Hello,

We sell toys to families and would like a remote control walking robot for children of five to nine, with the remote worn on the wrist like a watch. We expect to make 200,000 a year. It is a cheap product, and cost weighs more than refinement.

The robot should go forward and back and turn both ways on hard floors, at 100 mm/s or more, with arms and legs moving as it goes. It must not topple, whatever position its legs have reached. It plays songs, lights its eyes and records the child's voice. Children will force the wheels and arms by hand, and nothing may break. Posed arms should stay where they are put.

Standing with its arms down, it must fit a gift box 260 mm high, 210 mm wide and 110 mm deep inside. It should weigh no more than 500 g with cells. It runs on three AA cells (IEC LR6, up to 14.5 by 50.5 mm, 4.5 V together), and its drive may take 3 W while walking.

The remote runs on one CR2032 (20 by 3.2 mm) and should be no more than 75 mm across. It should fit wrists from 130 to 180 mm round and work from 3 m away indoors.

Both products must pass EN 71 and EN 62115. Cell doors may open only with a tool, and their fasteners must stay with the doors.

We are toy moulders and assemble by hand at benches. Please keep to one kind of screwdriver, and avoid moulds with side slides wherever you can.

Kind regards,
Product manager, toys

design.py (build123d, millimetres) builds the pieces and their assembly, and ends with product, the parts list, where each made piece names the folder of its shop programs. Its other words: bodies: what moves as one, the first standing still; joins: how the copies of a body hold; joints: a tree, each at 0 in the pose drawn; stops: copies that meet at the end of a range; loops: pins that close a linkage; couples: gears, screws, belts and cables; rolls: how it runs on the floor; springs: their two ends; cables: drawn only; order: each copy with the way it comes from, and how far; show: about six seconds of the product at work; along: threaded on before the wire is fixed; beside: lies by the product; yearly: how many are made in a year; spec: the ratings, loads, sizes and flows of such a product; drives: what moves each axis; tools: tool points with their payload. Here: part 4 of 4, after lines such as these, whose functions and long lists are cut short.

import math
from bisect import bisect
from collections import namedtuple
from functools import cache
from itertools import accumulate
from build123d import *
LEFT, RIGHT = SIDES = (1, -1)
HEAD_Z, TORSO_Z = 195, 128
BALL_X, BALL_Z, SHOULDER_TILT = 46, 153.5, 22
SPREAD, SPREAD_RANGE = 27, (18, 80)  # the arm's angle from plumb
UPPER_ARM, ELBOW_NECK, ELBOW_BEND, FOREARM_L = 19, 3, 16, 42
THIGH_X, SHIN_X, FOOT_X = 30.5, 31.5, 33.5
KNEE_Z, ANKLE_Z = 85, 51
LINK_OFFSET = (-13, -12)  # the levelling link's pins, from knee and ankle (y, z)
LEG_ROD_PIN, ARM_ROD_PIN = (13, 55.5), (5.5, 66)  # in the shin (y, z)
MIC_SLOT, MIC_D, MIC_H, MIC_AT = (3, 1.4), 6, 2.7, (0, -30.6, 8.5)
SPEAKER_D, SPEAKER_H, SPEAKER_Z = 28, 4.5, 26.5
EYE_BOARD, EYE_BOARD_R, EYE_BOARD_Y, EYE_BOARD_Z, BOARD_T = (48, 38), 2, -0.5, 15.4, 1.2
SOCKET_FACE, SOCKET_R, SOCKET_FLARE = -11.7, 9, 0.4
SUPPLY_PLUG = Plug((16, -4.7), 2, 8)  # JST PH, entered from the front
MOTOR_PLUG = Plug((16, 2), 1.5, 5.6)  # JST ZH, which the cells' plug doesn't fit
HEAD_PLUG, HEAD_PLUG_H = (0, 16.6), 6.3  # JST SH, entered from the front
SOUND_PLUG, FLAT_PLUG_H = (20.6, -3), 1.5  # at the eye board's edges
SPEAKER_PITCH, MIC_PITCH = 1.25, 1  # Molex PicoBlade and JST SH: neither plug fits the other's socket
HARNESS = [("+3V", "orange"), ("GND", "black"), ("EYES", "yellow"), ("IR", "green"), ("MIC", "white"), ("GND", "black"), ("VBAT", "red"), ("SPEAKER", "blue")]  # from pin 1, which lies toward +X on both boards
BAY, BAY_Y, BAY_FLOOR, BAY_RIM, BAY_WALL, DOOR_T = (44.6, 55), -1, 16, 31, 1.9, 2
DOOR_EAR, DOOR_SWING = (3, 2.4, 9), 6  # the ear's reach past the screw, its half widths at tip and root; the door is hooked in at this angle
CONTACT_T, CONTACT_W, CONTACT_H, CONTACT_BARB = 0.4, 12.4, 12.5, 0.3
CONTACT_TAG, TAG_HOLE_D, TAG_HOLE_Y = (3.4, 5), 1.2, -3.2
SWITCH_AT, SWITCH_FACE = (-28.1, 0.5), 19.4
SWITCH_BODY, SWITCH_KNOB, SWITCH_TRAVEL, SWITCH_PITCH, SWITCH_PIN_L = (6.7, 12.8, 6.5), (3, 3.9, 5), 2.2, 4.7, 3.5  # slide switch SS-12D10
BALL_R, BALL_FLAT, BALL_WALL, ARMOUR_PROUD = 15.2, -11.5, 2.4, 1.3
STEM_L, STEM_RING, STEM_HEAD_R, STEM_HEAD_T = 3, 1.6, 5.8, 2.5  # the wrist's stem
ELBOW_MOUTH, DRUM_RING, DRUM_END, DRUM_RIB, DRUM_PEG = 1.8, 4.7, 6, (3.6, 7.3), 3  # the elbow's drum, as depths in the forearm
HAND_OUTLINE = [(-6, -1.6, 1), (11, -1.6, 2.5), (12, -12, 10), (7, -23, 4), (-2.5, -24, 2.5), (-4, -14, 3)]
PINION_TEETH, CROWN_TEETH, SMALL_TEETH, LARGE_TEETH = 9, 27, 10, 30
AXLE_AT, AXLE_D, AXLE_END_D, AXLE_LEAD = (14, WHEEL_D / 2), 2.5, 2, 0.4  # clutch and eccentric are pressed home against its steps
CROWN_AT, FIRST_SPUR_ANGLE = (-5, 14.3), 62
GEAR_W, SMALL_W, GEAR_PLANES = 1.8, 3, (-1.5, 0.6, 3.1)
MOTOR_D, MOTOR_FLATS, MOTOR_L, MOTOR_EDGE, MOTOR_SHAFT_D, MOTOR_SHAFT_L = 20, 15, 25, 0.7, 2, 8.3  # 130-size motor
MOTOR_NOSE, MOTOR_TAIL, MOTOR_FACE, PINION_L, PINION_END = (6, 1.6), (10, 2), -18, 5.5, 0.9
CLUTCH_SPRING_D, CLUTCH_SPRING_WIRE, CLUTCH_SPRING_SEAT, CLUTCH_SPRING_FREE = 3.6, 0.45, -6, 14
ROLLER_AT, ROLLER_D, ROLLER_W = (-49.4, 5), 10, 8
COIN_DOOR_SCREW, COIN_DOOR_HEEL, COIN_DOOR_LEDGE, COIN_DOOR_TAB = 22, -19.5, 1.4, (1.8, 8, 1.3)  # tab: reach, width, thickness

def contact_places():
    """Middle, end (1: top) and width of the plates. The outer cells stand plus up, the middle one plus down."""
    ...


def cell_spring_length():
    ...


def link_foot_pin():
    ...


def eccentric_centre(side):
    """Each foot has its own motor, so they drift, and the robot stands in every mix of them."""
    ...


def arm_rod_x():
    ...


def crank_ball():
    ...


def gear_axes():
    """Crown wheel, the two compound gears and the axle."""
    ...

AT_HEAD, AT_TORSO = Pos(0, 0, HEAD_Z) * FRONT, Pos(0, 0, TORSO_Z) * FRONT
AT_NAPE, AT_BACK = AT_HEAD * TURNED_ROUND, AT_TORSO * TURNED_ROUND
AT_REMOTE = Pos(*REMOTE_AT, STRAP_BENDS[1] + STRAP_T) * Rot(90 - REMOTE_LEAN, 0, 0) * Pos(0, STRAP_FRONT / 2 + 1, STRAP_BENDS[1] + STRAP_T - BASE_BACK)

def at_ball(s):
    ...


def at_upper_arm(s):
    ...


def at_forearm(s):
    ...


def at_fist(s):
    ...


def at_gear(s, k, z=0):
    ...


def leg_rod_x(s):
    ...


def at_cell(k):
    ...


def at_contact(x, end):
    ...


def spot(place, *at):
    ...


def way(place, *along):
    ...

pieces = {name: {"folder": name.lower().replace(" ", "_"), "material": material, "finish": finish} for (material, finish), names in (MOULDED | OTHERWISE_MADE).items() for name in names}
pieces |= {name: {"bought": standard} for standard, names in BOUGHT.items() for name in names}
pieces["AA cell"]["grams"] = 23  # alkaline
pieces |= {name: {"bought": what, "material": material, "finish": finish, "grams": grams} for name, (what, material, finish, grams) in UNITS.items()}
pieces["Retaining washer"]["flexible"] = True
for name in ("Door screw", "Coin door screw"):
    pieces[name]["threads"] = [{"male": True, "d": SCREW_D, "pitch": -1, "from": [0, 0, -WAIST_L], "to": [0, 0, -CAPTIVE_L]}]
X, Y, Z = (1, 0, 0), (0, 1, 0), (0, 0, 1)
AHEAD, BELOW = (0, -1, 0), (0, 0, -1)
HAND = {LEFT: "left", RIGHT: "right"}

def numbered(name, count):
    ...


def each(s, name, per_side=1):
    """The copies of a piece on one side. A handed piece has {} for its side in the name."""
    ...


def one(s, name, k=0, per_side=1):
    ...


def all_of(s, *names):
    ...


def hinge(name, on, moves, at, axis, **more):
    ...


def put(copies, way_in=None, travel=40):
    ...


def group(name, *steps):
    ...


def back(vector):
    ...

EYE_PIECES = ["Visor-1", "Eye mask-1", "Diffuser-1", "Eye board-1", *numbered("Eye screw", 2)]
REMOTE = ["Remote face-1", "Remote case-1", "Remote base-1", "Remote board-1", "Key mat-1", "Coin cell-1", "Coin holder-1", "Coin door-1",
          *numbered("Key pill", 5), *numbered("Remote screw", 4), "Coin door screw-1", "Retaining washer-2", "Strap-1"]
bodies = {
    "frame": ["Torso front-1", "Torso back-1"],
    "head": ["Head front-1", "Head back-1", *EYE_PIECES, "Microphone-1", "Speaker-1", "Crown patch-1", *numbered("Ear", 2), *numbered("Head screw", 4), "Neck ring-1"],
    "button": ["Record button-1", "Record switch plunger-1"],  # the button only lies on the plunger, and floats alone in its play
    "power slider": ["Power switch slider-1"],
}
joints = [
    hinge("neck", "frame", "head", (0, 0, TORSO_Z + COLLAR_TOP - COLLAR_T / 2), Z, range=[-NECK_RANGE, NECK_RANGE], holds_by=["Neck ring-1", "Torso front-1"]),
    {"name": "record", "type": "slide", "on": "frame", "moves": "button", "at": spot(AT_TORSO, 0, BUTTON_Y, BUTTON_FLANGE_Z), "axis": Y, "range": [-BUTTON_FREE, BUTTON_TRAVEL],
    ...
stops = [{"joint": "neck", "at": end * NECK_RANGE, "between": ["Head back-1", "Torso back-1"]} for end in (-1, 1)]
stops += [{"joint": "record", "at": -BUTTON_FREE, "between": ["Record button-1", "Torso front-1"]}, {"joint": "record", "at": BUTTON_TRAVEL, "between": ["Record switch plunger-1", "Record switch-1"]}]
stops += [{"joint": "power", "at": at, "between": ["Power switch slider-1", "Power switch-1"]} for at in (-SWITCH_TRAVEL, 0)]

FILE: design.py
joins = [[a + "-1", b + "-1", how] for a, b, how in (
    ("Chest plate", "Torso front", "glue"), ("Pelvis trim", "Torso front", "glue"), ("Record switch", "Main board", "solder"),
    ("Visor", "Head front", "glue"), ("Eye mask", "Visor", "glue"), ("Diffuser", "Eye mask", "glue"), ("Microphone", "Head front", "glue"), ("Speaker", "Head back", "glue"),
    ("Crown patch", "Head front", "glue"), ("Remote face", "Remote case", "glue"), ("Coin holder", "Remote board", "solder"),
    ("Key mat", "Remote case", "press"), ("Coin cell", "Coin holder", "snap"), ("Strap", "Remote base", "press"))]
joins += [["Key mat-1", key, "overmould"] for key in numbered("Key pill", 5)]
joins += [[ear, "Head front-1", "glue"] for ear in numbered("Ear", 2)]
CELL_SEATS = ["End contact-2", "Bridge contact-1", "Bridge contact-2"]  # the plate that carries each cell's spring
joins += [[spring, plate, "solder"] for spring, plate in zip(numbered("Cell spring", 3), CELL_SEATS)]
joins += [[plate, "Torso back-1", "press"] for plate in numbered("Bridge contact", 2) + numbered("End contact", 2)]
springs = [{"copy": copy, "from": ["frame", spot(at_cell(k), 0, 0, 0)], "to": ["frame", spot(at_cell(k), 0, 0, cell_spring_length())]} for k, copy in zip((-1, 0, 1), numbered("Cell spring", 3))]
loops, couples, drives, side_steps = [], [], [], []
STAGE = LARGE_TEETH / SMALL_TEETH

for s, hand in HAND.items():
    own = lambda name: f"{hand} {name}"
    bodies |= {own(body): copies for body, copies in {
        "stub": all_of(s, "Shoulder stub", "Shoulder ring"),
        "ball": all_of(s, "Ball front {}", "Ball back {}", "Ball screw"),
        "upper arm": all_of(s, "Upper arm outer {}", "Upper arm inner {}", "Upper arm screw", ("Trunnion ring", 2), "Elbow ring"),
        "forearm": all_of(s, "Forearm outer", "Forearm inner", ("Forearm screw", 2)),
        "fist": all_of(s, "Fist front {}", "Fist back {}", "Wrist ring"),
        "shin": all_of(s, "Shin outer {}", "Shin inner {}", "Knee guard", ("Shin screw", 2), "Knee pin", "Ankle pin"),
        "foot": all_of(s, "Foot outer {}", "Foot inner {}", ("Foot screw", 2), "Side cover A", "Side cover B", "Toe cap", "Instep cap", "Sole", ("Sole screw", 4),
                       "Gear case lid", "Gear case tray", ("Gear case screw", 3), "Motor", ("Gear pin", 4)),
        "levelling link": each(s, "Levelling link"), "leg rod": each(s, "Leg rod"), "arm rod": each(s, "Arm rod"),
        "axle": all_of(s, "Axle", "Clutch", "Output gear", "Clutch spring", "Eccentric", ("Wheel", 2), ("Tyre", 2)),  # the output gear slips on it when forced
        "second gear": [one(s, "Compound gear", 1, 2)], "first gear": [one(s, "Compound gear", 0, 2)], "crown wheel": each(s, "Crown wheel"),
        "rotor": all_of(s, "Motor shaft", "Pinion"), "roller": each(s, "Roller"),
    }.items()}
    shoulder, limb = way(at_ball(s), 1, 0, 0), way(at_forearm(s), 0, 1, 0)
    ball_front, ball_back, arm_outer = all_of(s, "Ball front {}", "Ball back {}", "Upper arm outer {}")
    spread = [angle - SPREAD for angle in SPREAD_RANGE]
    joints += [
        hinge(own("knee"), "frame", own("shin"), (s * THIGH_X, 0, KNEE_Z), X),
        hinge(own("ankle"), own("shin"), own("foot"), (s * FOOT_X, 0, ANKLE_Z), X),
        hinge(own("drive"), own("foot"), own("axle"), (s * FOOT_X, *AXLE_AT), X),
        hinge(own("eccentric"), own("axle"), own("leg rod"), (leg_rod_x(s), *eccentric_centre(s)), X),
        hinge(own("link top"), "frame", own("levelling link"), (s * FOOT_X, LINK_OFFSET[0], KNEE_Z + LINK_OFFSET[1]), X),
        hinge(own("arm rod foot"), own("shin"), own("arm rod"), (s * arm_rod_x(), *ARM_ROD_PIN), X),
        *(hinge(own(gear), own("foot"), own(gear), (s * FOOT_X, *at), X) for gear, at in zip(("crown wheel", "first gear", "second gear"), gear_axes())),
        hinge(own("rotor"), own("foot"), own("rotor"), (s * FOOT_X, MOTOR_FACE, CROWN_AT[1]), Y),
        hinge(own("roller"), own("foot"), own("roller"), (s * FOOT_X, *ROLLER_AT), X),
        hinge(own("shoulder swing"), "frame", own("stub"), spot(at_ball(s), SOCKET_FACE - 1, 0, 0), shoulder),
        # no stop, so that no hand can load the linkage: spread out, the arm turns all round, and else until it meets the head
        hinge(own("shoulder"), own("stub"), own("ball"), spot(at_ball(s), BALL_FLAT + 1, 0, 0), [-s * v for v in shoulder], after={own("spread"): spread[1]}, holds_by=[one(s, "Shoulder ring"), ball_front]),
        hinge(own("spread"), own("ball"), own("upper arm"), (s * BALL_X, 0, BALL_Z), (0, -s, 0), range=spread, holds_by=[one(s, "Trunnion ring", 0, 2), ball_front]),
        hinge(own("elbow"), own("upper arm"), own("forearm"), spot(at_forearm(s), 0, -ELBOW_MOUTH / 2, 0), limb, holds_by=all_of(s, "Elbow ring", "Forearm outer")),
        hinge(own("wrist"), own("forearm"), own("fist"), spot(at_forearm(s), 0, STEM_L / 2 - FOREARM_L, 0), limb, holds_by=all_of(s, "Wrist ring", "Forearm outer")),
    ]
    stops += [{"joint": own("spread"), "at": at, "between": [one(s, half), ball_front]} for at, half in zip(spread, ("Upper arm inner {}", "Upper arm outer {}"))]
    loops += [
        {"between": [own("leg rod"), own("shin")], "at": [leg_rod_x(s), *LEG_ROD_PIN], "axis": X},
        {"between": [own("levelling link"), own("foot")], "at": [s * FOOT_X, *link_foot_pin()], "axis": X},
        {"between": [own("arm rod"), own("stub")], "at": [s * arm_rod_x(), *crank_ball()], "axis": Y, "type": "slot", "along": X},  # a ball that slides in a plain fork
    ]
    train = [("drive", one(s, "Output gear")), ("second gear", one(s, "Compound gear", 1, 2)), ("first gear", one(s, "Compound gear", 0, 2)), ("crown wheel", one(s, "Crown wheel"))]
    couples += [{"follows": own(fast), "drive": own(slow), "ratio": -STAGE, "between": [small, large]} for (slow, large), (fast, small) in zip(train, train[1:])]
    couples += [{"follows": own("rotor"), "drive": own("crown wheel"), "ratio": -CROWN_TEETH / PINION_TEETH, "between": all_of(s, "Pinion", "Crown wheel")}]
    # 0.8 mN m at 8000 rpm, through 81 : 1 at 60 %; the clutch lets go at the peak
    drives += [{"joint": own("drive"), "by": all_of(s, "Motor", "Motor shaft"), "rated": 0.039, "peak": 0.075, "speed": 590, "brake": False}]
    springs += [{"copy": one(s, "Clutch spring"), "from": [own("axle"), spot(at_gear(s, 3), 0, 0, CLUTCH_SPRING_SEAT)], "to": [own("axle"), spot(at_gear(s, 3), 0, 0, GEAR_PLANES[2])]}]
    front_thigh, back_thigh = all_of(s, "Thigh front {}", "Thigh back {}")
    plus_foot, minus_foot = all_of(s, "Foot outer {}", "Foot inner {}")[::s]
    joins += [[*all_of(s, a, b), how] for a, b, how in (
        ("Fist front {}", "Fist back {}", "glue"), ("Knee guard", "Shin outer {}", "glue"), ("Toe cap", "Foot outer {}", "glue"),
        ("Instep cap", "Foot outer {}", "glue"), ("Pinion", "Motor shaft", "press"), ("Clutch", "Axle", "press"), ("Eccentric", "Axle", "press"),
        ("Knee pin", "Shin outer {}", "press"), ("Ankle pin", "Shin outer {}", "press"))]
    joins += [[one(s, "Side cover A"), plus_foot, "glue"], [one(s, "Side cover B"), minus_foot, "glue"], [one(s, "Thigh pin"), front_thigh, "press"]]  # the shin's walls trap that pin
    joins += [[wheel, one(s, "Axle"), "press"] for wheel in each(s, "Wheel", 2)]

    outside, inside, arm_out = (s, 0, 0), (-s, 0, 0), way(at_upper_arm(s), 0, 0, s)
    tyred = [group(own(f"wheel {k}"), put(one(s, "Wheel", k, 2)), put(one(s, "Tyre", k, 2), X, 8)) for k in (0, 1)]
    side_steps += [
        group(own("motor"), put(all_of(s, "Motor", "Motor shaft")), put(one(s, "Pinion"), Y, 10)),
        group(own("clutch"), put(one(s, "Axle")), put(one(s, "Clutch"), X, 14), put(one(s, "Output gear"), back(X), 26), put(one(s, "Clutch spring"), back(X), 24)),
        group(own("eccentric"), put(one(s, "Eccentric")), put(one(s, "Leg rod"), X, 8)),
        *tyred,
        group(own("drive"), put(one(s, "Gear case tray")), put(each(s, "Gear pin", 4), X, 20), put(one(s, "Crown wheel"), X, 20), put("@" + own("motor"), X, 20),
              put(one(s, "Compound gear", 0, 2), X, 20), put(one(s, "Compound gear", 1, 2), X, 20), put("@" + own("clutch"), X, 30), put(one(s, "Roller"), X, 20),
              put(one(s, "Gear case lid"), X, 20), put(each(s, "Gear case screw", 3), X, 16), put("@" + own("eccentric"), back(X), 14),
              put("@" + own("wheel 0"), X, 10), put("@" + own("wheel 1"), back(X), 10)),
        group(own("foot"), put("@" + own("drive")), put(one(s, "Foot outer {}"), outside, 30), put(one(s, "Levelling link"), inside, 14),
              put(one(s, "Foot inner {}"), inside, 30), put(each(s, "Foot screw", 2), inside, 32), put(one(s, "Side cover A"), X, 12), put(one(s, "Side cover B"), back(X), 12),
              put(one(s, "Toe cap"), AHEAD, 15), put(one(s, "Instep cap"), Z, 15), put(one(s, "Sole"), BELOW, 12), put(each(s, "Sole screw", 4), BELOW, 12)),
        group(own("thigh"), put(front_thigh), put(back_thigh, Y, 15), put(one(s, "Thigh screw"), Y, 20)),
        group(own("shin"), put(one(s, "Shin outer {}")), put(all_of(s, "Knee pin", "Ankle pin"), inside, 10)),
        group(own("leg"), put("@" + own("foot")), put("@" + own("thigh"), Z, 15), put(one(s, "Thigh pin"), outside, 30), put(one(s, "Arm rod"), Z, 60),
              put("@" + own("shin"), outside, 45), put(one(s, "Shin inner {}"), inside, 40),
              put(each(s, "Shin screw", 2), inside, 30), put(one(s, "Knee guard"), AHEAD, 16)),
        group(own("fist"), put(one(s, "Fist front {}")), put(one(s, "Fist back {}"), way(at_fist(s), 0, 0, -s), 8), put(one(s, "Wrist ring"), limb, 8)),
        group(own("upper arm"), put(arm_outer), put(one(s, "Upper arm inner {}"), back(arm_out), 8), put(one(s, "Upper arm screw"), back(arm_out), 14),
              put(one(s, "Trunnion ring", 0, 2), AHEAD, 8), put(one(s, "Trunnion ring", 1, 2), Y, 8), put(one(s, "Elbow ring"), back(limb), 8)),
        group(own("stub"), put(one(s, "Shoulder stub")), put(one(s, "Shoulder ring"), shoulder, 8)),
        group(own("arm"), put(one(s, "Forearm outer")), put(["@" + own("upper arm")], back(arm_out), 16), put("@" + own("fist"), back(arm_out), 16), put(one(s, "Forearm inner"), back(arm_out), 20),
              put(each(s, "Forearm screw", 2), back(arm_out), 22), put(ball_front, AHEAD, 18), put("@" + own("stub"), Y, 14), put(ball_back, Y, 18), put(one(s, "Ball screw"), Y, 20)),
    ]


def lead(d, colour, *stations):
    """A wire through (body, x, y, z); at each station it heads from the one before to the one after."""
    points = [Vector(station[1:]) for station in stations]
    headings = [(b - a).normalized() for a, b in zip(points[:1] + points, points[1:] + points[-1:])]
    return {"d": d, "finish": f"{colour} plastic", "through": [[station[0], list(p), list(h)] for station, p, h in zip(stations, points, headings)]}


def in_frame(*points):
    return [("frame", *p) for p in points]


def plug(which, pole, side=LEFT):
    """Where a wire leaves its plug on the main board, toward the open front."""
    (x, y), pitch, height = which
    return [spot(AT_TORSO, side * x + pole * pitch / 2, y, BOARD_T + out) for out in (height, SUPPLY_PLUG.height + 2)]


# Rails. VBAT: three AA cells, 4.5 V, 1 A walking with sound, 1.6 A with both clutches slipping, and 2 A for a moment as both motors start; plus runs over the slide switch to J1, a MOSFET against reversed cells and a 1.5 A resettable fuse.
#   It feeds the speaker's transistor and a DRV8833: two bridges of 1.5 A with their freewheel diodes and a heat cut-out, which chop at 0.75 A each (J2 left motor, J3 right motor, 28 AWG pairs down the legs).
# +3V: regulator on the main board, 250 mA, of which 90 are used: controller, sound memory, eyes, microphone, infrared receiver.
# The eight-core harness (J4, 30 AWG, pin to pin) carries both rails, eyes, receiver, microphone and speaker through the neck to the eye board, where speaker and microphone plug in.
# No lead fits a socket that would harm it: cells JST PH (2 A), motors JST ZH (1 A), speaker Molex PicoBlade (1 A), microphone JST SH.
# The main board lies in the back shell with its sockets to the front: every lead is plugged before the chest goes on, and the chest carries no wire.
# The record switch is on the main board. The slide switch is the stop: it cuts everything. No brakes or encoders.
# Remote: one CR2032, 3 V, 20 mA while it sends; the cell sits in a holder on the board, behind a door with a captive screw. Each key's pill bridges two combs on the board.
WIRE_D, HARNESS_D, HARNESS_PITCH = 0.9, 0.7, 1
plus_tag, minus_tag = (spot(at_contact(x, end), 0, TAG_HOLE_Y, CONTACT_T / 2) for x, end, _ in contact_places()[2:])
switch_pins = [spot(AT_BACK, SWITCH_AT[0], SWITCH_AT[1] + y, SWITCH_FACE - SWITCH_BODY[2] - SWITCH_PIN_L) for y in (SWITCH_PITCH, 0)]
eye_plug_z = HEAD_Z + EYE_BOARD_Y - EYE_BOARD[1] / 2

cables = [
    lead(WIRE_D, "red", *in_frame(plus_tag, (-12.5, 10.5, 151), (-4, 10.5, 144), (12, 11.5, 131), (22, 11, 130.5), (25.5, 10, 133), switch_pins[0])),
    lead(WIRE_D, "red", *in_frame(switch_pins[1], (25.5, 10, 128.3), (21, 10.5, 126), (15, 7, 121), (9.5, 2, 117.5), (9.5, -6, 116.5), (12, -13, 119), *plug(SUPPLY_PLUG, -1)[::-1])),
    lead(WIRE_D, "black", *in_frame(minus_tag, (11.5, 11.5, 101), (4, 10, 105), (4, 7, 113), (7.5, 1.5, 117.5), (8, -6, 116.5), (13, -15, 119), *plug(SUPPLY_PLUG, 1)[::-1])),
]
for k, (_, colour) in enumerate(HARNESS):
    x = ((len(HARNESS) - 1) / 2 - k) * HARNESS_PITCH
    cables += [lead(HARNESS_D, colour, *in_frame(*(spot(AT_TORSO, x, HEAD_PLUG[1], BOARD_T + HEAD_PLUG_H + out) for out in (0, 2)), (x, -13.5, 147), (x, -11, 151), (x, -4, 151.5), (x, -0.5, 156)),
                    ("head", x, -0.5, 164), ("head", x, -7.5, 170), ("head", x, FLAT_PLUG_H - EYE_BOARD_Z, eye_plug_z))]
for pole, colour in ((-1, "red"), (1, "black")):
    side_plug = lambda s, pitch: [("head", *spot(AT_HEAD, s * (EYE_BOARD[0] / 2 + out), SOUND_PLUG[1] + pole * pitch / 2, EYE_BOARD_Z - FLAT_PLUG_H)) for out in (0, 2)]
    cables += [
        lead(WIRE_D, colour, *side_plug(LEFT, SPEAKER_PITCH), ("head", 28, -7, 193 + pole), ("head", 20 + pole, -4, 212), ("head", 2, 2, 216 + pole), ("head", 16 + pole, 10, 208),
             ("head", 16, 17, 195 + 2 * pole), ("head", *spot(AT_NAPE, -9, 2 * pole, SPEAKER_Z - 2.8))),
        lead(WIRE_D, colour, *side_plug(RIGHT, MIC_PITCH), ("head", -27, -7, 188 + pole), ("head", -14, -2, 173 + pole), ("head", -6, -4.5, 166 + pole), ("head", *spot(AT_HEAD, -1, MIC_AT[1] + pole, MIC_AT[2]))),
    ]
    for s, hand in HAND.items():
        beside = lambda body, x, y, z: (body, s * x + pole * 0.55, y, z)
        shin, foot = f"{hand} shin", f"{hand} foot"
        cables += [lead(WIRE_D, colour, *in_frame(*plug(MOTOR_PLUG, pole, s)), beside("frame", 19, -13.5, 133), beside("frame", 23.5, -8.5, 133), beside("frame", 24, -1, 126),
                        beside("frame", 24, 1.3, 119), beside("frame", 24, 1, 108), beside("frame", 27, -4, 97), beside("frame", 28, -4.5, 88), beside("frame", 28, -5, 77), beside(shin, 24, -8, 65),
                        beside(shin, 28, -8, 54), beside(foot, 29.5, -7.3, 46.5), beside(foot, 29.5, -7.6, 37), beside(foot, 30, -14, 33.8), beside(foot, 32.5, -25, 29), beside(foot, FOOT_X, -35, 25.2),
                        beside(foot, FOOT_X, MOTOR_FACE - MOTOR_L + 1.5, CROWN_AT[1] + MOTOR_D / 2 + WIRE_D / 2))]

FACING = way(AT_REMOTE, 0, 0, 1)
order = [
    *side_steps,
    group("nape", put("Head back-1"), put("Speaker-1", AHEAD)),
    group("head", put("Head front-1"), *(put(copy, Y) for copy in EYE_PIECES[:4]), put(EYE_PIECES[4:], Y), put("Microphone-1", Y), put("@nape", Y, 10),
          put(numbered("Head screw", 4), Y), put("Ear-1", X, 8), put("Ear-2", back(X), 8), put("Crown patch-1", Z, 12), put("Neck ring-1", BELOW, 8)),
    group("main board", put("Main board-1"), put(["Record switch-1", "Record switch plunger-1"], AHEAD, 5)),
    group("chest", put("Torso front-1"), put("Chest plate-1", AHEAD, 15), put("Pelvis trim-1", AHEAD, 22)),
    *(group(plate, put(plate), put(spring, way(at_cell(k), 0, 0, 1), 5)) for k, plate, spring in zip((-1, 0, 1), CELL_SEATS, numbered("Cell spring", 3))),
    put("Torso back-1"), *(put("@" + plate, Y, 22) for plate in CELL_SEATS), put("End contact-1", Y, 22), put(["Power switch-1", "Power switch slider-1"], AHEAD, 26),
    *(put(f"@{hand} {limb}", AHEAD, 70) for limb in ("leg", "arm") for hand in HAND.values()), put("@head", AHEAD, 60),
    put("@main board", AHEAD, 20), put(numbered("Board screw", 2), AHEAD, 20), put("Record button-1", AHEAD, 20), put("@chest", AHEAD, 45),
    put(numbered("Hip screw", 4) + numbered("Collar screw", 2), Y), put(numbered("AA cell", 3), Y, 18),
    put("Retaining washer-1", Y, 5),
    {"put": ["Cell door-1"], "turn": {"at": spot(AT_BACK, -BAY[0] / 2, BAY_Y, BAY_RIM), "axis": BELOW, "angle": DOOR_SWING}, "path": [[-1.6, 0, 0], [0, 10, 0]]}, put("Door screw-1", Y, 10),
    group("remote board", put("Remote board-1"), put("Coin holder-1", back(FACING), 8)),
    group("key mat", put("Key mat-1"), put(numbered("Key pill", 5), back(FACING), 3)),
    group("remote", put("Remote case-1"), *(put(copy, back(FACING), 20) for copy in ("@key mat", "@remote board", "Remote base-1", numbered("Remote screw", 4))),
          put("Remote face-1", FACING, 16), *(put(copy, back(FACING), 10) for copy in ("Coin cell-1", "Retaining washer-2")),
          {"put": ["Coin door-1"], "path": [way(AT_REMOTE, COIN_DOOR_TAB[0], 0, 0), way(AT_REMOTE, 0, 0, -10)]}, put("Coin door screw-1", back(FACING), 10),
          {"put": ["Strap-1"], "in_place": "threaded"}),
    put("@remote", X, 30),
]

product = {
    "name": "Walking toy robot with wristwatch remote", "yearly": 200000, "pieces": pieces, "bodies": bodies, "joins": joins, "joints": joints, "stops": stops,
    "loops": loops, "couples": couples, "drives": drives, "springs": springs, "cables": cables, "order": order,
    "beside": REMOTE,
    "tools": [{"on": one(s, "Fist front {}"), "at": spot(at_fist(s), *HAND_OUTLINE[4][:2], 0), "payload_kg": 0} for s in SIDES],
    "rolls": {"along": AHEAD, "wheels": [[f"{hand} {joint}", one(s, *copy)] for s, hand in HAND.items() for joint, copy in (("drive", ("Tyre", 0, 2)), ("roller", ("Roller",)))]},
    "show": [
        {"light": True, "seconds": 0.5},
        {"move": {"roll": 150}, "seconds": 1.5, "steady": True},
        {"move": {"neck": 25, "left spread": 45, "right shoulder": 70, "left wrist": 60, "right elbow": 40}, "seconds": 1.2},
        {"move": {"neck": -25, "left spread": 0, "right shoulder": 0, "right spread": 45, "left shoulder": 70, "left wrist": 0, "right elbow": 0}, "seconds": 1.3},
        {"move": {"roll": 0, "neck": 0, "right spread": 0, "left shoulder": 0}, "seconds": 1.5},
    ],
    "spec": {"size": [None, None, 230], "grams": 435, "volts": 4.5, "watts": 3},
}
